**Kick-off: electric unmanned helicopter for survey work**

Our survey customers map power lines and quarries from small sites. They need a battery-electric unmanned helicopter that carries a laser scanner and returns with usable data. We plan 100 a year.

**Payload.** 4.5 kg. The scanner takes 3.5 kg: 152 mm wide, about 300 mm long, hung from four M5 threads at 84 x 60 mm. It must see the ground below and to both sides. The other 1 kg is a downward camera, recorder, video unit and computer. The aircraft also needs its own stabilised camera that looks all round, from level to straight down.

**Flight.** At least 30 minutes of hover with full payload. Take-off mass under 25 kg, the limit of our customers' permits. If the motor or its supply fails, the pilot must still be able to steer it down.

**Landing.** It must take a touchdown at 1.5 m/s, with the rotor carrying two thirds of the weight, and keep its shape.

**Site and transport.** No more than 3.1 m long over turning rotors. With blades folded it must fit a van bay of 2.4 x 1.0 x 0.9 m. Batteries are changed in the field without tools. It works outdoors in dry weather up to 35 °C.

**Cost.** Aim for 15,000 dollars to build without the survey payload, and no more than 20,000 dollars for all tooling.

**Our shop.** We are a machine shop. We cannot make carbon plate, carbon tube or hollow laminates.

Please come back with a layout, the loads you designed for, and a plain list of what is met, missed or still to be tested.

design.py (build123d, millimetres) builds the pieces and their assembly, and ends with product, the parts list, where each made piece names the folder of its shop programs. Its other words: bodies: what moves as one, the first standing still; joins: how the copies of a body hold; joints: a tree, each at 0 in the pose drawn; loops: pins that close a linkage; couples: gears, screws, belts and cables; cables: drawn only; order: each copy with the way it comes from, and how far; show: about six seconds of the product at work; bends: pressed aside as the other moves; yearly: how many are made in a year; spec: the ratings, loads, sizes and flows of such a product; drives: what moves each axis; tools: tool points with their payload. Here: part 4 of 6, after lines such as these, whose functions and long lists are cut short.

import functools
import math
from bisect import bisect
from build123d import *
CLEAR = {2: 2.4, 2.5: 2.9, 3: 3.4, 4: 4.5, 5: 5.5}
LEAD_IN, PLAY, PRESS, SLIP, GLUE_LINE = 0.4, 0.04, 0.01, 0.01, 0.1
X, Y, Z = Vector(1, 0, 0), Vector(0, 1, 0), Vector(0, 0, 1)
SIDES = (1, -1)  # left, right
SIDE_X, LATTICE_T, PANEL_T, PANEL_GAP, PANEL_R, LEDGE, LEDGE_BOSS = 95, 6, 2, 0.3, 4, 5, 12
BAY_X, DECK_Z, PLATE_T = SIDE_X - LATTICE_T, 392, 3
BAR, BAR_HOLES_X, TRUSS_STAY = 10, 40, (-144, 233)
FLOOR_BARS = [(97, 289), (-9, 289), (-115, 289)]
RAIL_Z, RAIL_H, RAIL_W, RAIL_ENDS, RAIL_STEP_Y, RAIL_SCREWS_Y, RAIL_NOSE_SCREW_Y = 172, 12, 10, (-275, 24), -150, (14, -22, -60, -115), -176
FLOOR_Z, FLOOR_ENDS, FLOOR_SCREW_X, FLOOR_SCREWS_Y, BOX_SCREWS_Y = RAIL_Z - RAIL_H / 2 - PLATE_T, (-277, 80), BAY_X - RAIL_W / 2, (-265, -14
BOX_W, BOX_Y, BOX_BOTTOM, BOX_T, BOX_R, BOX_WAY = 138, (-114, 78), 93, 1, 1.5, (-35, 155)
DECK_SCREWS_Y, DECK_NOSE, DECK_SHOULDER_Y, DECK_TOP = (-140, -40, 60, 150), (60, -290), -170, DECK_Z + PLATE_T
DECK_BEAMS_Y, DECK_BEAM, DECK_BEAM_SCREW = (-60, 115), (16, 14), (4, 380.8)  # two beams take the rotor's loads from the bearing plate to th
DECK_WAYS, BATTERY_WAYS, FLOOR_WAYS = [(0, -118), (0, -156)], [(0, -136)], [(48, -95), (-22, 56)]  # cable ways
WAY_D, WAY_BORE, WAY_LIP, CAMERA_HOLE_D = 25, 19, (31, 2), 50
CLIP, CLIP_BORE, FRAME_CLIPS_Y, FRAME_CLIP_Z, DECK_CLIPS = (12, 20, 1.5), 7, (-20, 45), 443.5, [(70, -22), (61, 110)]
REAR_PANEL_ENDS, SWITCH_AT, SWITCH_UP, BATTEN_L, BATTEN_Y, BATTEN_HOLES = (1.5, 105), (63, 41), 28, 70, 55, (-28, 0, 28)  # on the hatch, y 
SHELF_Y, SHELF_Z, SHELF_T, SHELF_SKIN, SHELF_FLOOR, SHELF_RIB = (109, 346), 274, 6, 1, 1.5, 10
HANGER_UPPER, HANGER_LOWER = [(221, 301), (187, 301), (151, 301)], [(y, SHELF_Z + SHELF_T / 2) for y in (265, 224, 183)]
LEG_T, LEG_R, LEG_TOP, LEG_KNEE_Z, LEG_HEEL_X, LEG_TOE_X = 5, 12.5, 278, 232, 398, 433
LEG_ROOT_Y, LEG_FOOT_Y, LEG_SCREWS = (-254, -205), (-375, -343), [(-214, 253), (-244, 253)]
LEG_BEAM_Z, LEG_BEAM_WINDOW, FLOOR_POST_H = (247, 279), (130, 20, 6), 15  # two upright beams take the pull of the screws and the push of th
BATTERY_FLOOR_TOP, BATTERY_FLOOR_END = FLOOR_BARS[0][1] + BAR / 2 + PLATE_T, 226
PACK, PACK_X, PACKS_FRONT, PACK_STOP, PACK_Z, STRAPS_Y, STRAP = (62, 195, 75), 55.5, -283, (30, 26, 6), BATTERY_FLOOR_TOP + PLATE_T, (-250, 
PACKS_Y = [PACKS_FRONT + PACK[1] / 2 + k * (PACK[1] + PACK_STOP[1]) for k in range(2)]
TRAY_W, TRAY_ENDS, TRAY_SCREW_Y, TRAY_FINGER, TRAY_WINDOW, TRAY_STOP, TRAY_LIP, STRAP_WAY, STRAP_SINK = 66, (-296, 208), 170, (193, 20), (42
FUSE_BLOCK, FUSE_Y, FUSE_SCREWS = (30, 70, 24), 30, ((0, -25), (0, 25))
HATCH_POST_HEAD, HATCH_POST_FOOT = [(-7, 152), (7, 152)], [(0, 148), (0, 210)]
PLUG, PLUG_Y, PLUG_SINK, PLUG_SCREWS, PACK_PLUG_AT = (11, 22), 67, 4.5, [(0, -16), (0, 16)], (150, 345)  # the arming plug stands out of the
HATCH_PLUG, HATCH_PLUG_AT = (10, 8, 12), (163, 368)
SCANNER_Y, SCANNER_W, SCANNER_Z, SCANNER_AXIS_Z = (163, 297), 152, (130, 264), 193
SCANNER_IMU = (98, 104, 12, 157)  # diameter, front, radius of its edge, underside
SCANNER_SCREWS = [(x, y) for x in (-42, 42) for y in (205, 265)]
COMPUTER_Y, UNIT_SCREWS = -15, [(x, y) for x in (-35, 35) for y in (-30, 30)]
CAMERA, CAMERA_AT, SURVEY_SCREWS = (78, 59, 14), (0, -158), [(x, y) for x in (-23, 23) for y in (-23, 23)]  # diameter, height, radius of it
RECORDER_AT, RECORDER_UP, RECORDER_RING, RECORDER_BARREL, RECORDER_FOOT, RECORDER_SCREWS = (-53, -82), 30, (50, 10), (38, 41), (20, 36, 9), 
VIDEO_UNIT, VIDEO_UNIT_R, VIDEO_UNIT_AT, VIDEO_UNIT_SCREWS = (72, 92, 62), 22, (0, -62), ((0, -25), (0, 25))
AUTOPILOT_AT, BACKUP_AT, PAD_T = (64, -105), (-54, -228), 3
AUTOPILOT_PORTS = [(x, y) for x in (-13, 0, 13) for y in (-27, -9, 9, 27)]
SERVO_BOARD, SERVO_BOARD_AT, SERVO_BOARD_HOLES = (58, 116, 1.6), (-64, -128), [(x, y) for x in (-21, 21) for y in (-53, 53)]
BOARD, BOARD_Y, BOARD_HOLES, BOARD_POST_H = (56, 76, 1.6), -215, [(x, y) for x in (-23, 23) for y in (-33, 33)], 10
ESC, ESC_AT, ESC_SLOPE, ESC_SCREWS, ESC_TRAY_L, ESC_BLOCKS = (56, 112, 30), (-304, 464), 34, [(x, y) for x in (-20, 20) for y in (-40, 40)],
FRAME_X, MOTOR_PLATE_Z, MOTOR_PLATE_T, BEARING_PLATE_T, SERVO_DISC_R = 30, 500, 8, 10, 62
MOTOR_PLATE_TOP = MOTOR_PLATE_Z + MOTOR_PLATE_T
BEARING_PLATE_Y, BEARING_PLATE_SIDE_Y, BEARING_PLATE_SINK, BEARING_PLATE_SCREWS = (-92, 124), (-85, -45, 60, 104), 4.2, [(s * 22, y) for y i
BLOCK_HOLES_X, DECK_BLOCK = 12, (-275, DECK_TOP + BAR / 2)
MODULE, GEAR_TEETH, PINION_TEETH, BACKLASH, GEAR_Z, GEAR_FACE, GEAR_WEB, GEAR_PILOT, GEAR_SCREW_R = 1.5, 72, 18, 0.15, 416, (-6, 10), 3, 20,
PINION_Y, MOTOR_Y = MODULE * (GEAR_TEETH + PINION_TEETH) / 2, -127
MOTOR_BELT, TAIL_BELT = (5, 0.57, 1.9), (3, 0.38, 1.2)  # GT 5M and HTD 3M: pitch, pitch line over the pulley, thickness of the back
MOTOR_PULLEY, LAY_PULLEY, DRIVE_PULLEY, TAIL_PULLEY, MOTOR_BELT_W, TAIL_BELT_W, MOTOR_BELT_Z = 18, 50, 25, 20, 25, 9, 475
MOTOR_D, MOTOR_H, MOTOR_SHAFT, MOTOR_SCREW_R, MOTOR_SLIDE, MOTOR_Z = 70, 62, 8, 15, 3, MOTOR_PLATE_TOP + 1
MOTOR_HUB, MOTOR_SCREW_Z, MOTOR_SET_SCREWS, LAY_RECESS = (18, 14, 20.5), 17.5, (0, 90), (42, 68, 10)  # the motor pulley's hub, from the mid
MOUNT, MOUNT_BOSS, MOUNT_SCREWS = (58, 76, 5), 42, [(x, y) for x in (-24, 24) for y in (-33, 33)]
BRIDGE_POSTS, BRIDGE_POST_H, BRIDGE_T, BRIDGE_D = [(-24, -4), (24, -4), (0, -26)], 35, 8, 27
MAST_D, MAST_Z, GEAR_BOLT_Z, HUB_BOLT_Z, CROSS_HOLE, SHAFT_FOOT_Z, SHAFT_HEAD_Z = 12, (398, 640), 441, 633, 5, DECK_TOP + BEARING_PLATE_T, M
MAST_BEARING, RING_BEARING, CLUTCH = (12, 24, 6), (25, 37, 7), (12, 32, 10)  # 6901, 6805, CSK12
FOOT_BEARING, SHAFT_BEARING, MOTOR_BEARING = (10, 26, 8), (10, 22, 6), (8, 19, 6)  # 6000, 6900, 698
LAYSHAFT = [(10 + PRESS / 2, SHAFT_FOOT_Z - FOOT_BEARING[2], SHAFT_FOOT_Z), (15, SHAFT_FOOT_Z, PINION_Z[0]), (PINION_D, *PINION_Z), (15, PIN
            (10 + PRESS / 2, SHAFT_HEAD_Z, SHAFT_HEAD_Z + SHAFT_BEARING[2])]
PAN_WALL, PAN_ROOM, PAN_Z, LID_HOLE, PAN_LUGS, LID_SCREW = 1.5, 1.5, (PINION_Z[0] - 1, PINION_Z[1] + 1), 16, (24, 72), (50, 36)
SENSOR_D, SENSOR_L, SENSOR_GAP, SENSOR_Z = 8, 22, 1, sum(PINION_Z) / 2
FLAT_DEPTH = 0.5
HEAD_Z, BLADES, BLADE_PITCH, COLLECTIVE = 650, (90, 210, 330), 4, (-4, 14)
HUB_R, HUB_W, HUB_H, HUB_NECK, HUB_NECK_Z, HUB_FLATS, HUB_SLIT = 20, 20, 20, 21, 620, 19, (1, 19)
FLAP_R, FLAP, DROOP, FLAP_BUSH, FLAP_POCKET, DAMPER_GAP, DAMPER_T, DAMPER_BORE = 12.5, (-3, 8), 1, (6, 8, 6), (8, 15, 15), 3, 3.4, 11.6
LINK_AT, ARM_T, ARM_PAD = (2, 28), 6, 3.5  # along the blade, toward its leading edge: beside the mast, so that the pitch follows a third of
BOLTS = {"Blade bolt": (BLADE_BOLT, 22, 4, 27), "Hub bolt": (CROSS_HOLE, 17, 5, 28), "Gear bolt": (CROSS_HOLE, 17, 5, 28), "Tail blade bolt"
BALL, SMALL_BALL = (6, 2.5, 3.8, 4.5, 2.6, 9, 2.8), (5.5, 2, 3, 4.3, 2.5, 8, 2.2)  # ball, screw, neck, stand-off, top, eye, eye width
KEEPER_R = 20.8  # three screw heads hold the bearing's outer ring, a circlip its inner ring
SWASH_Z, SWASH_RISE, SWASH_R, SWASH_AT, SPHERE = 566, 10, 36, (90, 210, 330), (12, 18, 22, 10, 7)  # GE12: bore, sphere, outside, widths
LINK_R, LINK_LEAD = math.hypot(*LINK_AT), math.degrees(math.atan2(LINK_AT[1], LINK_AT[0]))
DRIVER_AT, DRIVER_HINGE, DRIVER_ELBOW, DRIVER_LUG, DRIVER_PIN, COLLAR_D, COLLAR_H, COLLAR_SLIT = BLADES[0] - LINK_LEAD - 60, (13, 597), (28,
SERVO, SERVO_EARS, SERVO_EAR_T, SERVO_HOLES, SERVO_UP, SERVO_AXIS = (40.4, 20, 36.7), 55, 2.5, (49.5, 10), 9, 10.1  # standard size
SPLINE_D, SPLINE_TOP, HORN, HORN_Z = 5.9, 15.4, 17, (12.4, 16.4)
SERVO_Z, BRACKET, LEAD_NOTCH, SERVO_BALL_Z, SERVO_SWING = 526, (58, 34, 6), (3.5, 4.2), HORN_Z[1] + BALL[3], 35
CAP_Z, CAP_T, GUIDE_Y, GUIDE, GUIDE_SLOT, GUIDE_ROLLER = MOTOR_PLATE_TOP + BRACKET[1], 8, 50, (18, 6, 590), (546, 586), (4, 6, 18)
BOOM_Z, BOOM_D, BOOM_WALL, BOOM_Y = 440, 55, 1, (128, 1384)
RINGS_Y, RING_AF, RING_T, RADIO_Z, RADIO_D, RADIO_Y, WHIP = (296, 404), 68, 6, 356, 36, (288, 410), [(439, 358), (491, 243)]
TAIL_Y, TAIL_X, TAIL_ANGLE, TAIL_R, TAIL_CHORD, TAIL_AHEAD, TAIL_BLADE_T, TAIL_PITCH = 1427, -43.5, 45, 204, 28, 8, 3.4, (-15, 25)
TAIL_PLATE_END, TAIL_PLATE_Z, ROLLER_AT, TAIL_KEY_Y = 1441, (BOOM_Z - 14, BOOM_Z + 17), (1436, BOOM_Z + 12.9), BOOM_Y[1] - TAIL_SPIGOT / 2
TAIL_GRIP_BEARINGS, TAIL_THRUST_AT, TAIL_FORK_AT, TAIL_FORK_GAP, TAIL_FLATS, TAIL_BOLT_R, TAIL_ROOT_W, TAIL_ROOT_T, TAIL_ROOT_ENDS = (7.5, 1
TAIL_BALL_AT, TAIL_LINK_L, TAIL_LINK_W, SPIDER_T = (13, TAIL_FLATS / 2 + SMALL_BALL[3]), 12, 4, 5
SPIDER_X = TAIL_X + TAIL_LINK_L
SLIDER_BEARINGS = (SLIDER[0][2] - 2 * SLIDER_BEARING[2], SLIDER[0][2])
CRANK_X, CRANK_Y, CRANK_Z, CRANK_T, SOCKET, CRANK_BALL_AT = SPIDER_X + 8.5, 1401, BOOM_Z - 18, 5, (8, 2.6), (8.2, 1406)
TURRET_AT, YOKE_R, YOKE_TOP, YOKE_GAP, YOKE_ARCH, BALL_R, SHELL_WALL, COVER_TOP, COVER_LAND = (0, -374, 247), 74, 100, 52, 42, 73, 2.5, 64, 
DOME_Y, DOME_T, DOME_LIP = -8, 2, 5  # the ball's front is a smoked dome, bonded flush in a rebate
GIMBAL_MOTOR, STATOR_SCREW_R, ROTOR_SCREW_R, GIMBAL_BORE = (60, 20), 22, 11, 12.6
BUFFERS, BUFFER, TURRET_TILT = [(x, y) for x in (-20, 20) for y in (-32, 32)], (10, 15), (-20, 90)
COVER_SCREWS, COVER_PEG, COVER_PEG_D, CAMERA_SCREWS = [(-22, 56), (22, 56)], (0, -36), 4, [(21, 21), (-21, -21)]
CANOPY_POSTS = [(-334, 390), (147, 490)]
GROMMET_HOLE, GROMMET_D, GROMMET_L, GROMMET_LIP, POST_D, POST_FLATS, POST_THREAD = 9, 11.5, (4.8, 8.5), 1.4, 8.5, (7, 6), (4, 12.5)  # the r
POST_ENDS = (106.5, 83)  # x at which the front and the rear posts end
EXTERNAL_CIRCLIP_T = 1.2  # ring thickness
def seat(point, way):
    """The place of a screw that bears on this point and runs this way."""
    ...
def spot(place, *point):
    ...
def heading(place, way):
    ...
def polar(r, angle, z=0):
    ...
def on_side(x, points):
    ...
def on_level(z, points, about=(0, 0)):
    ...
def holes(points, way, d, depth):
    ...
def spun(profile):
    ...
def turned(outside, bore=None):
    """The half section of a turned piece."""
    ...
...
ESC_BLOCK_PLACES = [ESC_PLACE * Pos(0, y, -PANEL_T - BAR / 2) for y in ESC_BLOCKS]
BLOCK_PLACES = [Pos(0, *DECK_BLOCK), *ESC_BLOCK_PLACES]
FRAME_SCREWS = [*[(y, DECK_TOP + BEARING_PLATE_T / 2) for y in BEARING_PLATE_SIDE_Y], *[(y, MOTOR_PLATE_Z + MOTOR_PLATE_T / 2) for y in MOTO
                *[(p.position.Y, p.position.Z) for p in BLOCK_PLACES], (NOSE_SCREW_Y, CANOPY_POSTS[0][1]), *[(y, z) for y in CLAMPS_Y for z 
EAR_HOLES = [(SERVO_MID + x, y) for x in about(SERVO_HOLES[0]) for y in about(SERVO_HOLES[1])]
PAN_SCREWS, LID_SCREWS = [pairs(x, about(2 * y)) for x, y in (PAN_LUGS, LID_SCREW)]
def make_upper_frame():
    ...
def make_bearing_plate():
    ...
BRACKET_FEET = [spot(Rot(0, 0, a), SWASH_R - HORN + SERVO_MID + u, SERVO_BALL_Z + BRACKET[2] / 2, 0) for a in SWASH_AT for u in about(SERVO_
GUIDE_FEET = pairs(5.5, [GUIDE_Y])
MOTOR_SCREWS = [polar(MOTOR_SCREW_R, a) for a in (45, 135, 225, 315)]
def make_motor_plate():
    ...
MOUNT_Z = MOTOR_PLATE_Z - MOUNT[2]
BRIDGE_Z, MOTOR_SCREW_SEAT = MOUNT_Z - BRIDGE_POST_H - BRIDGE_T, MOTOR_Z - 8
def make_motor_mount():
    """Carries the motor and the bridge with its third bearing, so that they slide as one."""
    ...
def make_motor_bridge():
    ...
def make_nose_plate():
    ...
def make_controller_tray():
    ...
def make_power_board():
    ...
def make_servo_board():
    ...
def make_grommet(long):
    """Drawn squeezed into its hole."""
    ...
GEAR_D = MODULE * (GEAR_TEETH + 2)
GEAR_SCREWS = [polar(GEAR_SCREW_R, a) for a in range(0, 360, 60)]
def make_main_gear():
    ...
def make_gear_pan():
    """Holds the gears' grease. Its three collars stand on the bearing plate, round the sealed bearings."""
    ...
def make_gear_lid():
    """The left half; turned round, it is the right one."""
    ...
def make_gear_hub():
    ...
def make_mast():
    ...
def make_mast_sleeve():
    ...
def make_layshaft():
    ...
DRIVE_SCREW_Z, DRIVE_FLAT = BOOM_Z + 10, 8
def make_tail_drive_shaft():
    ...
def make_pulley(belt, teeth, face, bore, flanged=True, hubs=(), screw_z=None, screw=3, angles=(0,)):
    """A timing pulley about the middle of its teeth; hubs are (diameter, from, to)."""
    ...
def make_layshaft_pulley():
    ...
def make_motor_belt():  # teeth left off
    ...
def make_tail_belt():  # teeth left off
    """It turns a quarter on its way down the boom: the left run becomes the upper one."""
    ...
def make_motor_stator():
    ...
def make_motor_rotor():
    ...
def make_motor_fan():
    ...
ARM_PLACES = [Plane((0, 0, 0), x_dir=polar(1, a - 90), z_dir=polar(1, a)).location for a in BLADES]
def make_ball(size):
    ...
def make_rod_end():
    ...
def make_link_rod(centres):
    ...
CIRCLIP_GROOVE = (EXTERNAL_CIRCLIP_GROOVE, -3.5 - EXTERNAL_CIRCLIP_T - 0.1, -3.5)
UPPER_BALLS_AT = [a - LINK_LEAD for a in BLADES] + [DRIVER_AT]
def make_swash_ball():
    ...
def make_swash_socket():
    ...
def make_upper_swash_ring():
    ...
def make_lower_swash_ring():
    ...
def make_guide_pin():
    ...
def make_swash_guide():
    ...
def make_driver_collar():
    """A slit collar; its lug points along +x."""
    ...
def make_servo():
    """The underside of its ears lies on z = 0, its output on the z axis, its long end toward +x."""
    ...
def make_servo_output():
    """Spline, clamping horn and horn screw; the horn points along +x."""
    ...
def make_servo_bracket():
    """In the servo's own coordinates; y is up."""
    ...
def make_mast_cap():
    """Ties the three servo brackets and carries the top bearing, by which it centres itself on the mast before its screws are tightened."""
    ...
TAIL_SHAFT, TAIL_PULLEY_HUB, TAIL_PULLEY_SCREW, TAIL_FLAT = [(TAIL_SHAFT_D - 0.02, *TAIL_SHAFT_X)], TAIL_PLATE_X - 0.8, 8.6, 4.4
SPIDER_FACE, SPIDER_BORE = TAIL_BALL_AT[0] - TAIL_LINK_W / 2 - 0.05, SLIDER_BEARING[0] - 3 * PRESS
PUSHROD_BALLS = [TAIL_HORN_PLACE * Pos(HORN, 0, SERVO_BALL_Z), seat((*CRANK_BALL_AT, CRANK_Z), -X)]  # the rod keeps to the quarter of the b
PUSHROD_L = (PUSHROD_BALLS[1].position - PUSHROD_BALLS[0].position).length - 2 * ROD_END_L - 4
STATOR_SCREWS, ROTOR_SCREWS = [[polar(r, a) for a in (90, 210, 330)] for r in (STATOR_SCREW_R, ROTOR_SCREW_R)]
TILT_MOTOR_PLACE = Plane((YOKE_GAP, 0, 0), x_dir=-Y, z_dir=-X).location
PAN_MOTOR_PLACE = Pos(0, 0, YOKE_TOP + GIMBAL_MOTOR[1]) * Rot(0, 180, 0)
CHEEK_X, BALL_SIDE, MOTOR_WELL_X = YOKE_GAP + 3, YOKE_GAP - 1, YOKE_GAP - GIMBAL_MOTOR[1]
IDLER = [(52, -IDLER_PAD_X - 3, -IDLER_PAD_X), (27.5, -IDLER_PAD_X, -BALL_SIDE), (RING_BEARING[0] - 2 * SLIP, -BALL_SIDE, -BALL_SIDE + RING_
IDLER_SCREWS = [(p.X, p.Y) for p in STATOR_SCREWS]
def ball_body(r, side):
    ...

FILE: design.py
CAMERA_BLOCK, CAMERA_BACK_Y, LENS_Y, BALL_SEAT = (52, 56, 56), 30, -58, RING_BEARING[1] + GLUE_LINE
CAMERA_FEET = on_side(-CAMERA_BLOCK[0] / 2, CAMERA_SCREWS)


def make_ball_shell():
    with BuildPart() as room:
        add(ball_body(BALL_R - SHELL_WALL, BALL_SIDE - SHELL_WALL))
        block(about(200), (-90, DOME_Y + SHELL_WALL), about(200), Mode.SUBTRACT)
        add(ball_body(BALL_R - DOME_T - SHELL_WALL, BALL_SIDE - SHELL_WALL))
        block(about(2 * (BALL_SIDE - DOME_LIP)), (-90, DOME_Y - DOME_LIP), about(200))
        rod((MOTOR_WELL_X - 3, 0, 0), (BALL_SIDE, 0, 0), GIMBAL_MOTOR[0] + 7, Mode.SUBTRACT)
        rod((-BALL_SIDE, 0, 0), (-BALL_SIDE + RING_BEARING[2] + 2, 0, 0), RING_BEARING[1] + 7, Mode.SUBTRACT)
        for x, y, z in CAMERA_FEET:
            rod((x, y, z), (-BALL_SIDE, y, z), 11, Mode.SUBTRACT)
    with BuildPart() as rebate:
        block(about(200), (-90, DOME_Y), about(200))
        Sphere(BALL_R - DOME_T - 2 * GLUE_LINE, rotation=(0, 90, 0), mode=Mode.SUBTRACT)
    with BuildPart() as shell:
        add(ball_body(BALL_R, BALL_SIDE))
        add(room.part, mode=Mode.SUBTRACT)
        add(rebate.part, mode=Mode.SUBTRACT)
        holes([(BALL_SIDE, 0, 0)], -X, GIMBAL_MOTOR[0] + 2, BALL_SIDE - MOTOR_WELL_X)
        holes([(MOTOR_WELL_X, 0, 0)], -X, GIMBAL_BORE, 4)
        holes([spot(TILT_MOTOR_PLACE, p.X, p.Y, GIMBAL_MOTOR[1]) for p in ROTOR_SCREWS], -X, CLEAR[3], 4)
        holes([(-BALL_SIDE, 0, 0)], X, BALL_SEAT, RING_BEARING[2])
        holes([(-BALL_SIDE, 0, 0)], X, 34, 12)
        holes(CAMERA_FEET, -X, CLEAR[3], 30)
        holes([(x - 3, y, z) for x, y, z in CAMERA_FEET], -X, 6.5, 30)
    return shell.part


def make_dome():
    with BuildPart() as dome:
        add(ball_body(BALL_R, BALL_SIDE))
        Sphere(BALL_R - DOME_T, rotation=(0, 90, 0), mode=Mode.SUBTRACT)
        block(about(200), (DOME_Y - GLUE_LINE, 90), about(200), Mode.SUBTRACT)
    return dome.part


def make_idler():
    with BuildPart() as idler:
        revolve(turned(IDLER, 20), Axis.Z)
        holes(on_level(IDLER[0][1], IDLER_SCREWS), Z, 2.6, 3)
    return idler.part


@functools.cache
def make_gimbal_stator():
    """Its mounting face lies on z = 0."""
    with BuildPart() as stator:
        add(spun([(GIMBAL_BORE / 2, 0), (GIMBAL_MOTOR[0] / 2, 0), (GIMBAL_MOTOR[0] / 2, 5), (26, 5), (26, 14.9), (GIMBAL_BORE / 2, 14.9)]))
        holes(STATOR_SCREWS, Z, 3, 6)
    return stator.part


@functools.cache
def make_gimbal_rotor():
    d, high = GIMBAL_MOTOR
    with BuildPart() as rotor:
        add(spun([(GIMBAL_BORE / 2, 15), (26.05, 15), (26.05, 5.5), (d / 2, 5.5), (d / 2, high), (GIMBAL_BORE / 2, high)]))
        holes([p + Z * high for p in ROTOR_SCREWS], -Z, 3, 4.5)
    return rotor.part


def make_slip_ring():  # its turning core is left off
    with BuildPart() as capsule:
        rod((0, 0, 0), (0, 0, 14), GIMBAL_BORE - 0.1)
    return capsule.part


def make_turret_plate():
    with BuildPart() as plate:
        with BuildSketch():
            RectangleRounded(56, 80, 8)
        extrude(amount=PLATE_T)
        holes(on_level(0, BUFFERS), Z, 3, PLATE_T)
        holes([spot(Rot(0, 180, 0), *p) for p in STATOR_SCREWS], Z, CLEAR[3], PLATE_T)
        holes([(0, 0, 0)], Z, 10, PLATE_T)
    return plate.part


@functools.cache
def make_buffer():
    with BuildPart() as buffer:
        rod((0, 0, 0), (0, 0, BUFFER[1]), BUFFER[0])
        rod((0, 0, 0), (0, 0, -4), 3)
        holes([(0, 0, BUFFER[1])], -Z, 3, 7)
    return buffer.part


def make_turret_camera():
    wide, long, high = CAMERA_BLOCK
    with BuildPart() as camera:
        block(about(wide), (CAMERA_BACK_Y - long, CAMERA_BACK_Y), about(high))
        for z, d in ((8, 30), (-17, 16)):  # colour and near-infrared lenses
            rod((0, CAMERA_BACK_Y - long, z), (0, LENS_Y, z), d)
        holes(CAMERA_FEET, X, 3, 7)
    return camera.part


# Bought payloads, batteries and avionics.
@functools.cache
def make_case(size, r, threads=(), d=3):
    """A case that stands on z = 0, with blind threads in its underside."""
    with BuildPart() as case:
        Box(*size, align=(Align.CENTER, Align.CENTER, Align.MIN))
        fillet(case.edges().filter_by(Axis.Z), r)
        if threads:
            holes(on_level(0, threads), Z, d, 8)
    return case.part


@functools.cache
def make_strap():
    (wide, t), under = STRAP, PLATE_T - STRAP_SINK
    with BuildPart() as strap:
        with BuildSketch(Plane.XZ):
            with Locations((0, (PACK[2] - under) / 2)):
                Rectangle(PACK[0] + 2 * t, PACK[2] + under + 2 * t)
                Rectangle(PACK[0], PACK[2] + under, mode=Mode.SUBTRACT)
        extrude(amount=wide / 2, both=True)
    return strap.part


def make_speed_controller():
    with BuildPart() as controller:
        add(make_case(ESC, 3, tuple(ESC_SCREWS)))
        with Locations((0, 0, ESC[2])):
            with GridLocations(6, 0, 8, 1):
                Box(3.5, ESC[1], 20, mode=Mode.SUBTRACT)
    return controller.part


@functools.cache
def make_power_socket():
    with BuildPart() as socket:
        add(Pos(0, 0, -12) * make_case((*PLUG, 16), 2))
        add(make_case((PLUG[0], 40, 2), 2))
        holes(on_level(0, PLUG_SCREWS), Z, CLEAR[3], 2)
        holes([(0, y, 4) for y in about(PLUG[1] / 2)], -Z, 4.5, 10)
    return socket.part


@functools.cache
def make_power_plug():
    with BuildPart() as plug:
        add(Pos(0, 0, 4) * make_case((*PLUG, 14), 2))
        for y in about(PLUG[1] / 2):
            rod((0, y, 4), (0, y, -5), 4.5)
    return plug.part


def make_hatch_plug():
    with BuildPart() as plug:
        add(make_case(HATCH_PLUG, 1))
        Box(HATCH_PLUG[0] - 2, HATCH_PLUG[1] - 2, HATCH_PLUG[2])
    return plug.part


def make_hatch_socket():
    with BuildPart() as socket:
        add(Pos(0, 0, -HATCH_PLUG[2]) * make_case(HATCH_PLUG, 1))
        add(make_hatch_plug(), mode=Mode.SUBTRACT)
    return socket.part


def make_arming_plug():
    with BuildPart() as plug:
        add(make_power_plug())
        for s in SIDES:  # latches
            block((s * PLUG[0] / 2, s * (PLUG[0] / 2 + 1.5)), about(7), (2.5, 16))
        with BuildSketch(Plane.YZ):  # pull loop
            with Locations((0, 27)):
                Circle(12)
                Circle(9, mode=Mode.SUBTRACT)
        extrude(amount=2, both=True)
    return plug.part


def make_autopilot():
    with BuildPart() as autopilot:
        add(make_case(AUTOPILOT, 4))
        with Locations(*on_level(AUTOPILOT[2], AUTOPILOT_PORTS)):  # sockets
            Box(6, 12, 4)
    return autopilot.part


@functools.cache
def make_switch():
    """A toggle switch; the panel's face is z = 0."""
    with BuildPart() as switch:
        block(about(13), about(8), (-PANEL_T - 10, -PANEL_T))
        add(spun([(0, -PANEL_T), (3, -PANEL_T), (3, 7), (1.5, 7), (1.8, 14), (2.6, 16), (2.6, SWITCH_UP - 1), (1.8, SWITCH_UP), (0, SWITCH_UP)]))
    return switch.part


@functools.cache
def make_switch_nut():
    with BuildPart() as nut:
        with BuildSketch():
            RegularPolygon(5, 6, major_radius=False)
            Circle(3, mode=Mode.SUBTRACT)
        extrude(amount=2)
    return nut.part


def scanner_round(profile):
    """A round part of the scanner, from (radius, y)."""
    return Pos(0, 0, SCANNER_AXIS_Z) * Rot(-90, 0, 0) * spun(profile)


def make_scanner():
    (front, rear), (low, top), half = SCANNER_Y, SCANNER_Z, SCANNER_W / 2
    with BuildPart() as scanner:
        extrude(outline(both_sides([(half - 18, low), (half - 6, low + 9), (half - 6, top - 9), (half - 18, top)]), plane=Plane.XZ.offset(-front)), amount=rear - front, dir=Y)
        with Locations(*[(0, (front + rear) / 2 + 2, low + 11 + 5.6 * k) for k in range(21)]):  # cooling fins
            Box(SCANNER_W, rear - front - 4, 2.4)
        for x, y in SCANNER_SCREWS:
            rod((x, y, top), (x, y, SHELF_Z), 14)
        holes(on_level(SHELF_Z, SCANNER_SCREWS), -Z, 5, 12)
        rod((-42, front - 16, low + 2), (-42, front - 16, low + 26), 34)  # connector head
        rod((-42, front - 16, low + 14), (-42, front + 2, low + 14), 18)
        add(scanner_round([(0, rear), (52, rear), (52, rear + 20), (50.5, rear + 20), (50.5, rear + 48), (52, rear + 48), (52, rear + 52), (0, rear + 52)]))  # window
        with BuildSketch(Plane.XZ.offset(-rear - 52)):  # finned cap of the mirror drum
            with Locations((0, SCANNER_AXIS_Z)):
                Circle(60)
                with PolarLocations(62, 56):
                    Rectangle(8, 2.6)
            with Locations((0, low)):
                Rectangle(140, 2 * 6, mode=Mode.SUBTRACT)
        extrude(amount=-44)
        add(scanner_round([(0, rear + 96), (56, rear + 96), (56, rear + 100), (51, rear + 100), (51, rear + 98), (49, rear + 98), (40, rear + 101), (0, rear + 103)]))  # rim and domed cover
    return scanner.part


def make_scanner_ring():
    with BuildPart() as ring:
        add(scanner_round([(52, SCANNER_Y[1]), (62, SCANNER_Y[1]), (62, SCANNER_Y[1] + 12), (52, SCANNER_Y[1] + 16)]))
    return ring.part


def make_scanner_imu():
    d, front, r, low = SCANNER_IMU
    with BuildPart() as unit:
        rod((0, front, SCANNER_AXIS_Z), (0, SCANNER_Y[0], SCANNER_AXIS_Z), d)
        fillet(unit.edges().sort_by(Axis.Y)[0], r)
        split(bisect_by=Plane.XY.offset(low))
    return unit.part


def make_survey_camera():
    d, high, r = CAMERA
    with BuildPart() as camera:
        rod((0, 0, 0), (0, 0, high), d)
        fillet(camera.edges().sort_by(Axis.Z)[-1], r)
        holes(on_level(0, SURVEY_SCREWS), Z, 3, 8)
        holes([(0, 0, 0)], Z, CAMERA_HOLE_D - 6, 5)  # lens
    return camera.part


def make_recorder_ring():
    """The flight recorder's plug end, on its foot."""
    d, t = RECORDER_RING
    with BuildPart() as ring:
        rod((0, -t / 2, RECORDER_UP), (0, t / 2, RECORDER_UP), d)
        fillet(ring.edges().filter_by(GeomType.CIRCLE), 2)
        add(make_case(RECORDER_FOOT, 3))
        holes(on_level(0, RECORDER_SCREWS), Z, 3, 8)
    return ring.part


def make_recorder_capsule():
    (d, long), back = RECORDER_BARREL, -RECORDER_RING[1] / 2
    with BuildPart() as capsule:
        rod((0, back, RECORDER_UP), (0, back - long, RECORDER_UP), d)
        fillet(capsule.edges().sort_by(Axis.Y)[0], 0.4 * d)
    return capsule.part


def make_video_unit():
    with BuildPart() as unit:
        Box(*VIDEO_UNIT, align=(Align.CENTER, Align.CENTER, Align.MIN))
        fillet(unit.edges().filter_by_position(Axis.Z, 1, VIDEO_UNIT[2]), VIDEO_UNIT_R)
        holes(on_level(0, VIDEO_UNIT_SCREWS), Z, 3, 8)
    return unit.part


# Places of the copies.
def side_places(x, t):
    """Left and right place of a plate that is t thick, with its outer face at x."""
    return [Pos(x - t, 0, 0), Pos(-x, 0, 0)]


def side_screws(x, points):
    return [seat(p, -s * X) for s in SIDES for p in on_side(s * x, points)]


def screws(points, way):
    return [seat(p, way) for p in points]


def facing(point, way):
    return Plane(point, z_dir=way).location


def eye_place(ball, toward):
    """A link's eye on its ball, with the shank toward a point."""
    shank, axis = (toward - ball.position).normalized(), heading(ball, Z)
    return Plane(ball.position, x_dir=shank, z_dir=axis - shank * axis.dot(shank)).location


def rod_place(a, b):
    return facing((a.position + b.position) / 2, b.position - a.position)


def skin_places(grips, span):
    return [p * BLADE_IN_GRIP * Pos(sum(span) / 2, 0, 0) * Rot(0, a, 0) for p in grips for a in (0, 180)]


def eye_places(links):
    return [eye_place(a, b.position) for link in links for a, b in (link, link[::-1])]


FLAP_PLACES = [Pos(0, 0, HEAD_Z) * p * facing((0, 0, FLAP_R), X) for p in ARM_PLACES]
SPINDLE_PLACES = [Pos(0, 0, HEAD_Z) * p * Pos(0, 0, FLAP_R) * Rot(-DROOP, 0, 0) * Pos(0, 0, -FLAP_R) for p in ARM_PLACES]
GRIP_PLACES = [p * Rot(0, 0, -BLADE_PITCH) for p in SPINDLE_PLACES]
BLADE_IN_GRIP = Plane((0, 0, 0), x_dir=Z, z_dir=Y).location
ARM_BALLS = [p * facing((LINK_AT[1], 0, LINK_AT[0]), -Z) for p in GRIP_PLACES]
UPPER_BALLS = [facing(polar(LINK_R, a, SWASH_Z + SWASH_RISE), polar(1, a)) for a in UPPER_BALLS_AT]
LOWER_BALLS = [facing(polar(SWASH_R, a, SWASH_Z), polar(1, a)) for a in SWASH_AT]
SERVO_PLACES = [Rot(0, 0, a) * Plane((SWASH_R - HORN, SERVO_BALL_Z, SERVO_Z), x_dir=X, z_dir=-Y).location for a in SWASH_AT]
HORN_BALLS = [p * Pos(HORN, 0, SERVO_BALL_Z) for p in SERVO_PLACES]
PITCH_LINKS, SERVO_LINKS = list(zip(ARM_BALLS, UPPER_BALLS)), list(zip(HORN_BALLS, LOWER_BALLS))
PITCH_LINK_L, SERVO_LINK_L = (ARM_BALLS[0].position - UPPER_BALLS[0].position).length, SWASH_Z - SERVO_Z
LINKS = [*PITCH_LINKS, *SERVO_LINKS, tuple(PUSHROD_BALLS)]  # rod ends and their balls are numbered in this order
PUSHROD_WAY = (PUSHROD_BALLS[1].position - PUSHROD_BALLS[0].position).normalized()
PUSHROD_PLACE = rod_place(*PUSHROD_BALLS) * Pos(0, 0, -PUSHROD_L / 2)
COLLAR_PLACE = Pos(0, 0, DRIVER_HINGE[1]) * Rot(0, 0, DRIVER_AT)
HINGE_POINT, ELBOW_POINT, DRIVER_AXIS = polar(DRIVER_HINGE[0], DRIVER_AT, DRIVER_HINGE[1]), polar(DRIVER_ELBOW[0], DRIVER_AT, DRIVER_ELBOW[1]), polar(1, DRIVER_AT + 90)
DRIVER_PLACE = Plane(HINGE_POINT, x_dir=ELBOW_POINT - HINGE_POINT, z_dir=(ELBOW_POINT - HINGE_POINT).cross(DRIVER_AXIS)).location
SWASH_PLACE, BOOM_PLACE = Pos(0, 0, SWASH_Z), Pos(0, 0, BOOM_Z)
MAST_BEARINGS = [Pos(0, 0, z) for z in (SHAFT_FOOT_Z - MAST_BEARING[2], MOTOR_PLATE_Z, CAP_Z + CAP_T - MAST_BEARING[2])]
FOOT_BEARINGS, SHAFT_BEARINGS = [[Pos(0, y, step[1]) for y in (-PINION_Y, PINION_Y)] for step in (LAYSHAFT[0], LAYSHAFT[-1])]
MOTOR_PLACE, MOUNT_PLACE = Pos(0, MOTOR_Y, MOTOR_Z), Pos(0, MOTOR_Y, 0)
TAIL_PLACE = Plane((0, TAIL_Y, BOOM_Z), x_dir=(0, math.sin(math.radians(TAIL_ANGLE)), math.cos(math.radians(TAIL_ANGLE))), z_dir=X).location
TAIL_GRIP_PLACES = [TAIL_PLACE * Rot(0, 0, a) * Plane((0, 0, TAIL_X), x_dir=X, z_dir=Y).location for a in (0, 180)]
TAIL_BALLS = [p * facing((TAIL_BALL_AT[1], 0, TAIL_BALL_AT[0]), X) for p in TAIL_GRIP_PLACES]
TAIL_PINS = [TAIL_PLACE * Rot(0, 0, a) * facing((TAIL_BALL_AT[1], SPIDER_FACE, SPIDER_X), Y) for a in (0, 180)]

TAIL_BEARINGS = [facing((s * TAIL_PULLEY_HUB, TAIL_Y, BOOM_Z), s * X) for s in SIDES]
SLIDER_PLACE, SLIDER_RING_PLACE = TAIL_PLACE * Pos(0, 0, SPIDER_X), Plane((SPIDER_X, TAIL_Y, BOOM_Z), x_dir=-Z, z_dir=X).location
CRANK_BALL = facing((CRANK_X, TAIL_Y, CRANK_Z), -Z)
SLIDER_BEARING_PLACES, ROLLER_PLACE = [SLIDER_PLACE * facing((0, 0, z), s * Z) for z, s in zip(SLIDER_BEARINGS, SIDES)], facing((0, *ROLLER_AT), X)
TURRET_PLACE = Pos(*TURRET_AT)
GIMBAL_PLACES = [TURRET_PLACE * PAN_MOTOR_PLACE, TURRET_PLACE * TILT_MOTOR_PLACE]
TURRET_PLATE_Z = TURRET_AT[2] + YOKE_TOP + GIMBAL_MOTOR[1]
IDLER_PLACE = TURRET_PLACE * Plane((0, 0, 0), x_dir=Y, z_dir=X).location
POST_PLACES = [Plane((0, *at), x_dir=Y, z_dir=s * X).location for at in CANOPY_POSTS for s in SIDES]
POST_TIPS = [p * Pos(0, 0, POST_ENDS[k // 2]) for k, p in enumerate(POST_PLACES)]
BATTERY_FLOOR_Z = BATTERY_FLOOR_TOP - PLATE_T
BOARD_Z = DECK_TOP + BOARD_POST_H
CLIP_PLACES = [Plane((s * (FRAME_X + PLATE_T), y, FRAME_CLIP_Z), x_dir=Z, z_dir=s * X).location for s in SIDES for y in FRAME_CLIPS_Y] + [Pos(*p, DECK_TOP) for p in DECK_CLIPS]
AUTOPILOT, BACKUP_PACK, COMPUTER, GIMBAL_BOARD = (44, 80, 22), (36, 76, 22), (110, 90, 40), (40, 30, 6)
SCREW_KINDS = {
    "Panel screw": "ISO7380 M3x6", "Cross bar screw": "ISO7380 M3x12", "Beam screw": "ISO10642 M3x12", "Rail screw": "ISO7380 M3x8", "Hanger screw": "ISO7380 M3x8", "Leg screw": "ISO7380 M5x25", "Floor screw": "ISO7380 M3x10",
    "Unit screw": "ISO7380 M3x8", "Video unit screw": "ISO7380 M3x8", "Battery floor screw": "ISO10642 M3x10", "Rear panel screw": "ISO7380 M3x8", "Scanner screw": "ISO10642 M5x16", "Deck screw": "ISO7380 M3x8", "Under deck screw": "ISO7380 M3x10",
    "Post screw": "ISO7380 M3x8", "Board screw": "ISO7380 M3x6", "Frame screw": "ISO7380 M3x10", "Tray screw": "ISO7380 M3x8", "Controller screw": "ISO7380 M3x8", "Socket screw": "TAPPING 2.9x9.5", "Fuse block screw": "ISO7380 M3x8",
    "Bearing plate screw": "ISO4762 M4x20", "Tray stop screw": "ISO7380 M3x10", "Hatch post screw": "TAPPING 2.9x9.5",
    "Motor screw": "ISO4762 M4x14", "Mount screw": "ISO4762 M4x14", "Bridge screw": "ISO7380 M3x14", "Gear screw": "ISO4762 M4x10", "Gear pan screw": "ISO7380 M3x8", "Lid screw": "TAPPING 2.2x6.5", "Spindle screw": "ISO7380 M5x12", "Arm screw": "ISO7380 M3x8",
    "Ball screw": "ISO4762 M2.5x12", "Horn screw": "ISO4762 M2.5x10", "Collar screw": "ISO4762 M2.5x10", "Keeper screw": "ISO7380 M3x6", "Pulley screw": "ISO4026 M4x5", "Servo screw": "ISO7380 M3x8", "Foot screw": "ISO7380 M3x14",
    "Cap screw": "ISO4762 M3x10", "Tail servo screw": "ISO7380 M3x10", "Clamp screw": "ISO4762 M4x25", "Ring screw": "ISO7380 M3x20", "Set screw": "ISO4026 M3x4", "Short set screw": "ISO4026 M3x3",
    "Tail plate screw": "ISO7380 M3x8", "Tail spindle screw": "ISO7380 M3x8", "Roller screw": "ISO7380 M3x35", "Guide screw": "TAPPING 2.2x6.5", "Small ball screw": "ISO4762 M2x10", "Stator screw": "ISO7380 M3x8", "Pan screw": "ISO7380 M3x8", "Tilt screw": "ISO7380 M3x6",
    "Buffer screw": "ISO7380 M3x16", "Camera screw": "ISO4762 M3x8", "Shell screw": "TAPPING 2.2x9.5", "Idler screw": "TAPPING 2.2x9.5"}


def screwed(name, places):
    return [p * make_screw(SCREW_KINDS[name]) for p in places]


def placed(piece, places, z=0):
    return [p * Pos(0, 0, z) * piece for p in places]


if __name__ == "__main__":
    panels = side_places(SIDE_X, PANEL_T)
    tail_grip_bearings = [p * Pos(0, 0, z) for p in TAIL_GRIP_PLACES for z in TAIL_GRIP_BEARINGS]
    assembly = Compound(children=[
        Pos(BAY_X, 0, 0) * make_lattice_left(),  # Lattice left-1
        Pos(-BAY_X, 0, 0) * make_lattice_right(),  # Lattice right-1
        *placed(make_panel("middle"), panels),  # Middle panel
        *placed(make_panel("rear"), panels),  # Corner panel
        *placed(make_panel("front"), panels),  # Front panel
        *placed(make_panel("lower"), panels),  # Lower panel
        *placed(make_panel("nose"), panels),  # Nose panel
        *placed(make_truss(), panels),  # Truss
        *screwed("Panel screw", side_screws(SIDE_X, PANEL_SCREWS)),  # Panel screw
        *placed(make_cross_bar(), [Pos(0, *p) for p in FLOOR_BARS]),  # Cross bar
        *screwed("Cross bar screw", side_screws(SIDE_X, THROUGH_SCREWS)),  # Cross bar screw
        *placed(make_deck_beam(), [Pos(0, y, DECK_Z - DECK_BEAM[1] / 2) for y in DECK_BEAMS_Y]),  # Deck beam
        *screwed("Beam screw", side_screws(SIDE_X - PANEL_T, DECK_BEAM_SCREWS)),  # Beam screw
        *placed(make_floor_rail(), [Pos(s * (BAY_X - RAIL_W), 0, RAIL_Z) * Rot(0, 90 - 90 * s, 0) for s in SIDES]),  # Floor rail
        *screwed("Rail screw", side_screws(SIDE_X, [(y, RAIL_Z) for y in RAIL_SCREWS_Y])),  # Rail screw
        *placed(make_leg_beam(), [Pos(0, y, 0) for y, _ in LEG_SCREWS]),  # Leg beam
        Pos() * make_leg_left(),  # Leg left-1
        Pos() * make_leg_right(),  # Leg right-1
        *screwed("Leg screw", side_screws(SIDE_X + LEG_T, LEG_SCREWS)),  # Leg screw
        Pos(0, 0, FLOOR_Z) * make_floor(),  # Floor-1
        BOX_PLACE * make_belly_box(),  # Belly box-1
        *placed(make_box_angle(), BOX_ANGLE_PLACES),  # Box angle
        *placed(make_rivet(), RIVET_PLACES),  # Box rivet
        facing((BOX_WAY[0], BOX_Y[0] - GROMMET_LIP, BOX_WAY[1]), Y) * make_grommet(BOX_T + 2 * GROMMET_LIP),  # Box grommet-1
        *screwed("Floor screw", screws(on_level(FLOOR_Z, pairs(FLOOR_SCREW_X, FLOOR_SCREWS_Y)) + on_level(FLOOR_Z - BOX_T, pairs(FLOOR_SCREW_X, BOX_SCREWS_Y)), Z)),  # Floor screw
        Pos(*CAMERA_AT, FLOOR_Z + PLATE_T) * make_survey_camera(),  # Survey camera-1
        Pos(*RECORDER_AT, FLOOR_Z + PLATE_T) * make_recorder_ring(),  # Recorder ring-1
        Pos(*RECORDER_AT, FLOOR_Z + PLATE_T) * make_recorder_capsule(),  # Recorder capsule-1
        Pos(*VIDEO_UNIT_AT, BATTERY_FLOOR_Z) * Rot(0, 180, 0) * make_video_unit(),  # Video unit-1
        *screwed("Video unit screw", screws(on_level(BATTERY_FLOOR_TOP, VIDEO_UNIT_SCREWS, VIDEO_UNIT_AT), -Z)),  # Video unit screw
        Pos(0, COMPUTER_Y, FLOOR_Z) * Rot(0, 180, 0) * make_case(COMPUTER, 5, tuple(UNIT_SCREWS)),  # Payload computer-1
        *screwed("Unit screw", screws(on_level(FLOOR_Z, FLOOR_UNIT_SCREWS), Z) + screws(on_level(FLOOR_Z + PLATE_T, UNIT_SCREWS, (0, COMPUTER_Y)), -Z)),  # Unit screw
        *placed(make_standoff(FLOOR_POST_H, 6), [Pos(*p, LEG_BEAM_Z[1]) for p in BATTERY_FLOOR_SCREWS[:2]]),  # Floor post
        Pos(0, 0, BATTERY_FLOOR_Z) * make_battery_floor(),  # Battery floor-1
        *screwed("Battery floor screw", screws(on_level(BATTERY_FLOOR_TOP, BATTERY_FLOOR_SCREWS), -Z)),  # Battery floor screw
        *placed(make_tray_stop(), [Pos(*p, BATTERY_FLOOR_TOP) for p in pairs(PACK_X, [TRAY_STOP_Y])]),  # Tray stop
        *screwed("Tray stop screw", screws(on_level(BATTERY_FLOOR_Z, TRAY_STOP_FEET), Z)),  # Tray stop screw
        *placed(make_tray_nut(), [Pos(*p, BATTERY_FLOOR_Z) for p in pairs(PACK_X, [TRAY_SCREW_Y])]),  # Tray nut
        *placed(make_battery_tray(), [Pos(*p, BATTERY_FLOOR_TOP) for p in pairs(PACK_X, [0])]),  # Battery tray
        *placed(make_pack_stop(), [Pos(x, y + (PACK[1] + PACK_STOP[1]) / 2, PACK_Z) for x, y in pairs(PACK_X, PACKS_Y)]),  # Pack stop
        *placed(make_thumb_screw(), [Pos(*p, PACK_Z) for p in pairs(PACK_X, [TRAY_SCREW_Y])]),  # Tray thumb screw
        *placed(make_case(PACK, 3), [Pos(*p, PACK_Z) for p in pairs(PACK_X, PACKS_Y)]),  # Battery
        *placed(make_strap(), [Pos(*p, PACK_Z) for p in pairs(PACK_X, STRAPS_Y)]),  # Battery strap
        Pos(0, FUSE_Y, BATTERY_FLOOR_TOP) * make_case(FUSE_BLOCK, 3, FUSE_SCREWS),  # Fuse block-1
        *screwed("Fuse block screw", screws(on_level(BATTERY_FLOOR_Z, FUSE_SCREWS, (0, FUSE_Y)), Z)),  # Fuse block screw
        *placed(make_cable_grommet(), [Pos(*p) for p in on_level(DECK_Z, DECK_WAYS) + on_level(BATTERY_FLOOR_Z, BATTERY_WAYS) + on_level(FLOOR_Z, FLOOR_WAYS)]),  # Cable grommet
        *placed(make_cable_clip(), CLIP_PLACES),  # Cable clip
        REAR_PLACE * make_rear_panel(),  # Rear panel-1
        *placed(make_hatch_batten(), [REAR_PLACE * Pos(*p, -BAR / 2) for p in pairs(BATTEN_X, [BATTEN_Y])]),  # Hatch batten
        Pos() * make_hatch_post(),  # Hatch post-1
        *screwed("Hatch post screw", screws(on_level(BATTERY_FLOOR_Z, HATCH_POST_FOOT), Z) + screws(on_level(DECK_TOP, HATCH_POST_HEAD), -Z)),  # Hatch post screw
        *placed(make_insert(), [REAR_PLACE * Pos(*p) for p in HATCH_SCREWS]),  # Hatch insert
        *placed(make_thumb_screw(), [REAR_PLACE * Pos(*p, PANEL_T) for p in HATCH_SCREWS]),  # Hatch screw
        HATCH_PLUG_PLACE * make_hatch_socket(),  # Hatch socket-1
        HATCH_PLUG_PLACE * make_hatch_plug(),  # Hatch plug-1
        *screwed("Rear panel screw", [REAR_PLACE * Pos(*p, PANEL_T) for p in REAR_SCREWS]),  # Rear panel screw
        *placed(make_switch(), [REAR_PLACE * Pos(*p, PANEL_T) for p in SWITCHES]),  # Switch
        *placed(make_switch_nut(), [REAR_PLACE * Pos(*p, PANEL_T) for p in SWITCHES]),  # Switch nut
        Pos(0, 0, SHELF_Z) * make_shelf(),  # Shelf-1
        Pos(0, 0, SHELF_Z + SHELF_T) * make_shelf_skin(),  # Shelf skin-1
        *placed(make_shelf_hanger(), side_places(SIDE_X + PANEL_T, PANEL_T)),  # Shelf hanger
        *screwed("Hanger screw", side_screws(SIDE_X + PANEL_T, HANGER_UPPER + HANGER_LOWER)),  # Hanger screw
        Pos() * make_scanner(),  # Scanner-1
        Pos() * make_scanner_ring(),  # Scanner ring-1
        Pos() * make_scanner_imu(),  # Scanner inertial unit-1
        *screwed("Scanner screw", screws(on_level(SHELF_Z + SHELF_T + SHELF_SKIN, SCANNER_SCREWS), -Z)),  # Scanner screw
        Pos(0, 0, DECK_Z) * make_deck(),  # Deck-1
        *screwed("Deck screw", screws(on_level(DECK_TOP, pairs(SIDE_X - LATTICE_T / 2, DECK_SCREWS_Y)), -Z)),  # Deck screw
        *screwed("Under deck screw", screws(on_level(DECK_Z, pairs(BLOCK_HOLES_X, [DECK_BLOCK[0]])), Z)),  # Under deck screw
        *placed(make_standoff(BOARD_POST_H), [Pos(*p) for p in on_level(DECK_TOP, BOARD_POSTS)]),  # Board post
        *screwed("Post screw", screws(on_level(DECK_Z, BOARD_POSTS), Z)),  # Post screw
        Pos(0, BOARD_Y, BOARD_Z) * make_power_board(),  # Power board-1
        Pos(*SERVO_BOARD_AT, BOARD_Z) * make_servo_board(),  # Servo board-1
        *screwed("Board screw", screws(on_level(BOARD_Z + BOARD[2], BOARD_POSTS), -Z)),  # Board screw
        *placed(make_case((32, 70, PAD_T), 3), [Pos(*p, DECK_TOP) for p in (AUTOPILOT_AT, BACKUP_AT)]),  # Damping pad
        Pos(*AUTOPILOT_AT, DECK_TOP + PAD_T) * make_autopilot(),  # Autopilot-1
        Pos(*BACKUP_AT, DECK_TOP + PAD_T) * make_case(BACKUP_PACK, 3),  # Backup battery-1
        *placed(make_upper_frame(), side_places(FRAME_X + PLATE_T, PLATE_T)),  # Upper frame
        *screwed("Frame screw", side_screws(FRAME_X + PLATE_T, FRAME_SCREWS)),  # Frame screw
        *placed(make_frame_block(), BLOCK_PLACES),  # Frame block
        Pos(0, *CANOPY_POSTS[1]) * make_post_block(),  # Post block-1
        Pos(0, 0, DECK_TOP) * make_bearing_plate(),  # Bearing plate-1
        *screwed("Bearing plate screw", screws(on_level(SHAFT_FOOT_Z - BEARING_PLATE_SINK, BEARING_PLATE_SCREWS), -Z)),  # Bearing plate screw
        Pos(0, 0, MOTOR_PLATE_Z) * make_motor_plate(),  # Motor plate-1
        Pos(0, 0, CANOPY_POSTS[0][1]) * make_nose_plate(),  # Nose plate-1
        ESC_PLACE * Pos(0, 0, -PANEL_T) * make_controller_tray(),  # Controller tray-1
        ESC_PLACE * make_speed_controller(),  # Speed controller-1
        *screwed("Controller screw", [ESC_PLACE * p for p in screws(on_level(-PANEL_T, ESC_SCREWS), Z)]),  # Controller screw
        *screwed("Tray screw", [p * Pos(s * BLOCK_HOLES_X, 0, BAR / 2 + PANEL_T) for p in ESC_BLOCK_PLACES for s in SIDES]),  # Tray screw
        PLUG_PLACE * make_power_socket(),  # Arming socket-1
        PLUG_PLACE * make_arming_plug(),  # Arming plug-1
        *placed(make_power_socket(), PACK_PLUG_PLACES),  # Pack socket
        *placed(make_power_plug(), PACK_PLUG_PLACES),  # Pack plug
        *screwed("Socket screw", [place * Pos(*p, 2) for place in (PLUG_PLACE, *PACK_PLUG_PLACES) for p in PLUG_SCREWS]),  # Socket screw
        MOTOR_PLACE * make_motor_stator(),  # Motor stator-1
        MOTOR_PLACE * make_motor_rotor(),  # Motor rotor-1
        MOTOR_PLACE * Pos(0, 0, MOTOR_H - 11) * make_motor_fan(),  # Motor fan-1
        MOUNT_PLACE * make_motor_mount(),  # Motor mount-1
        *screwed("Motor screw", [MOUNT_PLACE * seat(p + Z * MOTOR_SCREW_SEAT, Z) for p in MOTOR_SCREWS]),  # Motor screw
        *placed(make_ring(*WASHER), [MOUNT_PLACE * Pos(*p, MOTOR_PLATE_TOP) for p in MOUNT_SCREWS]),  # Mount washer
        *screwed("Mount screw", [MOUNT_PLACE * Pos(*p, MOTOR_PLATE_TOP + WASHER[2]) for p in MOUNT_SCREWS]),  # Mount screw
        *placed(make_standoff(BRIDGE_POST_H, 4.5), [MOUNT_PLACE * facing((*p, MOUNT_Z), -Z) for p in BRIDGE_POSTS]),  # Bridge post
        MOUNT_PLACE * Pos(0, 0, BRIDGE_Z) * make_motor_bridge(),  # Motor bridge-1
        *screwed("Bridge screw", [MOUNT_PLACE * seat((*p, BRIDGE_Z), Z) for p in BRIDGE_POSTS]),  # Bridge screw
        MOUNT_PLACE * Pos(0, 0, BRIDGE_Z + BRIDGE_T - MOTOR_BEARING[2]) * make_bearing_inner(MOTOR_BEARING),  # Motor bearing inner-1
        MOUNT_PLACE * Pos(0, 0, BRIDGE_Z + BRIDGE_T - MOTOR_BEARING[2]) * make_bearing_outer(MOTOR_BEARING),  # Motor bearing outer-1
        Pos(0, MOTOR_Y, MOTOR_BELT_Z) * make_pulley(MOTOR_BELT, MOTOR_PULLEY, MOTOR_BELT_W + 1.5, MOTOR_SHAFT, True, (MOTOR_HUB,), MOTOR_SCREW_Z, 4, MOTOR_SET_SCREWS),  # Motor pulley-1
        *screwed("Pulley screw", [Pos(0, MOTOR_Y, MOTOR_BELT_Z) * seat(polar(MOTOR_SHAFT / 2 - FLAT_DEPTH * (a == 0) + 5, a, MOTOR_SCREW_Z), polar(-1, a)) for a in MOTOR_SET_SCREWS]),  # Pulley screw
        Pos(0, -PINION_Y, MOTOR_BELT_Z) * make_motor_belt(),  # Motor belt-1
        Pos(0, -PINION_Y, MOTOR_BELT_Z) * make_layshaft_pulley(),  # Layshaft pulley-1
        *placed(make_ring(*CLUTCH, 0.3), [Pos(0, -PINION_Y, MOTOR_BELT_Z - k * CLUTCH[2]) for k in (1, 0)]),  # Freewheel
        Pos(0, -PINION_Y, 0) * make_layshaft(),  # Layshaft-1
        Pos(0, PINION_Y, 0) * make_tail_drive_shaft(),  # Tail drive shaft-1
        Pos(0, PINION_Y, BOOM_Z) * make_pulley(TAIL_BELT, DRIVE_PULLEY, TAIL_BELT_W + 1.3, 12, True, ((20, 6, 13.5),), DRIVE_SCREW_Z - BOOM_Z),  # Drive pulley-1
        Pos(0, PINION_Y, BOOM_Z) * make_tail_belt(),  # Tail belt-1
        *placed(make_bearing_inner(SHAFT_BEARING), SHAFT_BEARINGS),  # Shaft bearing inner
        *placed(make_bearing_outer(SHAFT_BEARING), SHAFT_BEARINGS),  # Shaft bearing outer
        *placed(make_wave_washer(), SHAFT_BEARINGS, SHAFT_BEARING[2]),  # Wave washer
        *placed(make_bearing_inner(FOOT_BEARING), FOOT_BEARINGS),  # Foot bearing inner
        *placed(make_bearing_outer(FOOT_BEARING), FOOT_BEARINGS),  # Foot bearing outer
        Pos() * make_gear_pan(),  # Gear pan-1
        *screwed("Gear pan screw", screws(on_level(PAN_Z[0], PAN_SCREWS), -Z)),  # Gear pan screw
        *placed(make_gear_lid(), [Rot(0, 0, a) for a in (0, 180)], PAN_Z[1]),  # Gear lid
        *screwed("Lid screw", screws(on_level(PAN_Z[1] + PAN_WALL, LID_SCREWS), -Z)),  # Lid screw
        facing((GEAR_D / 2 + SENSOR_GAP, 0, SENSOR_Z), X) * make_dowel(SENSOR_D, SENSOR_L),  # Rotor speed sensor-1
        *screwed("Set screw", [seat((6 - FLAT_DEPTH + 4, PINION_Y, DRIVE_SCREW_Z), -X), *screws([(0, y, RADIO_Z - RADIO_D / 2 - 4) for y in RINGS_Y], Z)]),  # Set screw
        Pos() * make_mast(),  # Mast-1
        Pos() * make_gear_hub(),  # Gear hub-1
        Pos(0, 0, GEAR_Z) * make_main_gear(),  # Main gear-1
        *placed(make_ring(*WASHER), [Pos(p) for p in GEAR_SCREWS], GEAR_Z + GEAR_WEB),  # Gear washer
        *screwed("Gear screw", [Pos(p + Z * (GEAR_Z + GEAR_WEB + WASHER[2])) for p in GEAR_SCREWS]),  # Gear screw
        *placed(make_bolt(*BOLTS["Gear bolt"]), [seat((9, 0, GEAR_BOLT_Z), -X)]),  # Gear bolt
        *placed(make_nut(5), [facing((-9, 0, GEAR_BOLT_Z), -X), facing((0, HUB_FLATS / 2, HUB_BOLT_Z), Y)]),  # Mast nut
        Pos() * make_mast_sleeve(),  # Mast sleeve-1

        *placed(make_bearing_inner(MAST_BEARING), MAST_BEARINGS),  # Mast bearing inner
        *placed(make_bearing_outer(MAST_BEARING), MAST_BEARINGS),  # Mast bearing outer
        *placed(make_servo_bracket(), SERVO_PLACES),  # Servo bracket
        *placed(make_servo(), SERVO_PLACES),  # Swash servo
        *placed(make_servo_output(), SERVO_PLACES),  # Swash servo horn
        *screwed("Servo screw", [p * Pos(*h, SERVO_EAR_T) for p in SERVO_PLACES for h in EAR_HOLES]),  # Servo screw
        *screwed("Foot screw", screws([p + Z * MOTOR_PLATE_Z for p in BRACKET_FEET] + on_level(MOTOR_PLATE_Z, GUIDE_FEET), Z)),  # Foot screw
        Pos(0, 0, CAP_Z) * make_mast_cap(),  # Mast cap-1
        *screwed("Cap screw", [Pos(p + Z * (CAP_Z + CAP_T - 3)) for p in BRACKET_FEET]),  # Cap screw
        Pos(0, GUIDE_Y, 0) * make_swash_guide(),  # Swash guide-1
        SWASH_PLACE * make_swash_ball(),  # Swash ball-1
        SWASH_PLACE * make_swash_socket(),  # Swash socket-1
        SWASH_PLACE * make_upper_swash_ring(),  # Upper swash ring-1
        SWASH_PLACE * make_lower_swash_ring(),  # Lower swash ring-1
        *screwed("Keeper screw", [SWASH_PLACE * Pos(polar(KEEPER_R, a, RING_BEARING[2] / 2)) for a in SWASH_AT]),  # Keeper screw
        SWASH_PLACE * Pos(0, 0, CIRCLIP_GROOVE[2] - EXTERNAL_CIRCLIP_T) * make_external_circlip_ring(),  # Swash circlip-1
        *placed(make_bearing_inner(RING_BEARING), [SWASH_PLACE * Pos(0, 0, -RING_BEARING[2] / 2), IDLER_PLACE * Pos(0, 0, -BALL_SIDE)]),  # Ring bearing inner
        *placed(make_bearing_outer(RING_BEARING), [SWASH_PLACE * Pos(0, 0, -RING_BEARING[2] / 2), IDLER_PLACE * Pos(0, 0, -BALL_SIDE)]),  # Ring bearing outer
        LOWER_BALLS[0] * make_guide_pin(),  # Guide pin-1
        LOWER_BALLS[0] * Pos(0, 0, 4.2) * make_ring(*GUIDE_ROLLER),  # Guide roller-1
        *placed(make_link_rod(PITCH_LINK_L), [rod_place(*link) for link in PITCH_LINKS]),  # Pitch rod
        *placed(make_link_rod(SERVO_LINK_L), [rod_place(*link) for link in SERVO_LINKS]),  # Servo rod
        *placed(make_rod_end(), eye_places(LINKS)),  # Rod end
        *placed(make_ball(BALL), [ball for link in LINKS for ball in link]),  # Rod end ball
        *screwed("Ball screw", [p * Pos(0, 0, BALL[4]) for p in ARM_BALLS + UPPER_BALLS + LOWER_BALLS[1:] + PUSHROD_BALLS[1:]]),  # Ball screw
        *screwed("Horn screw", [p * Pos(0, 0, BALL[4]) for p in HORN_BALLS + PUSHROD_BALLS[:1]]),  # Horn screw
        COLLAR_PLACE * make_driver_collar(),  # Driver collar-1
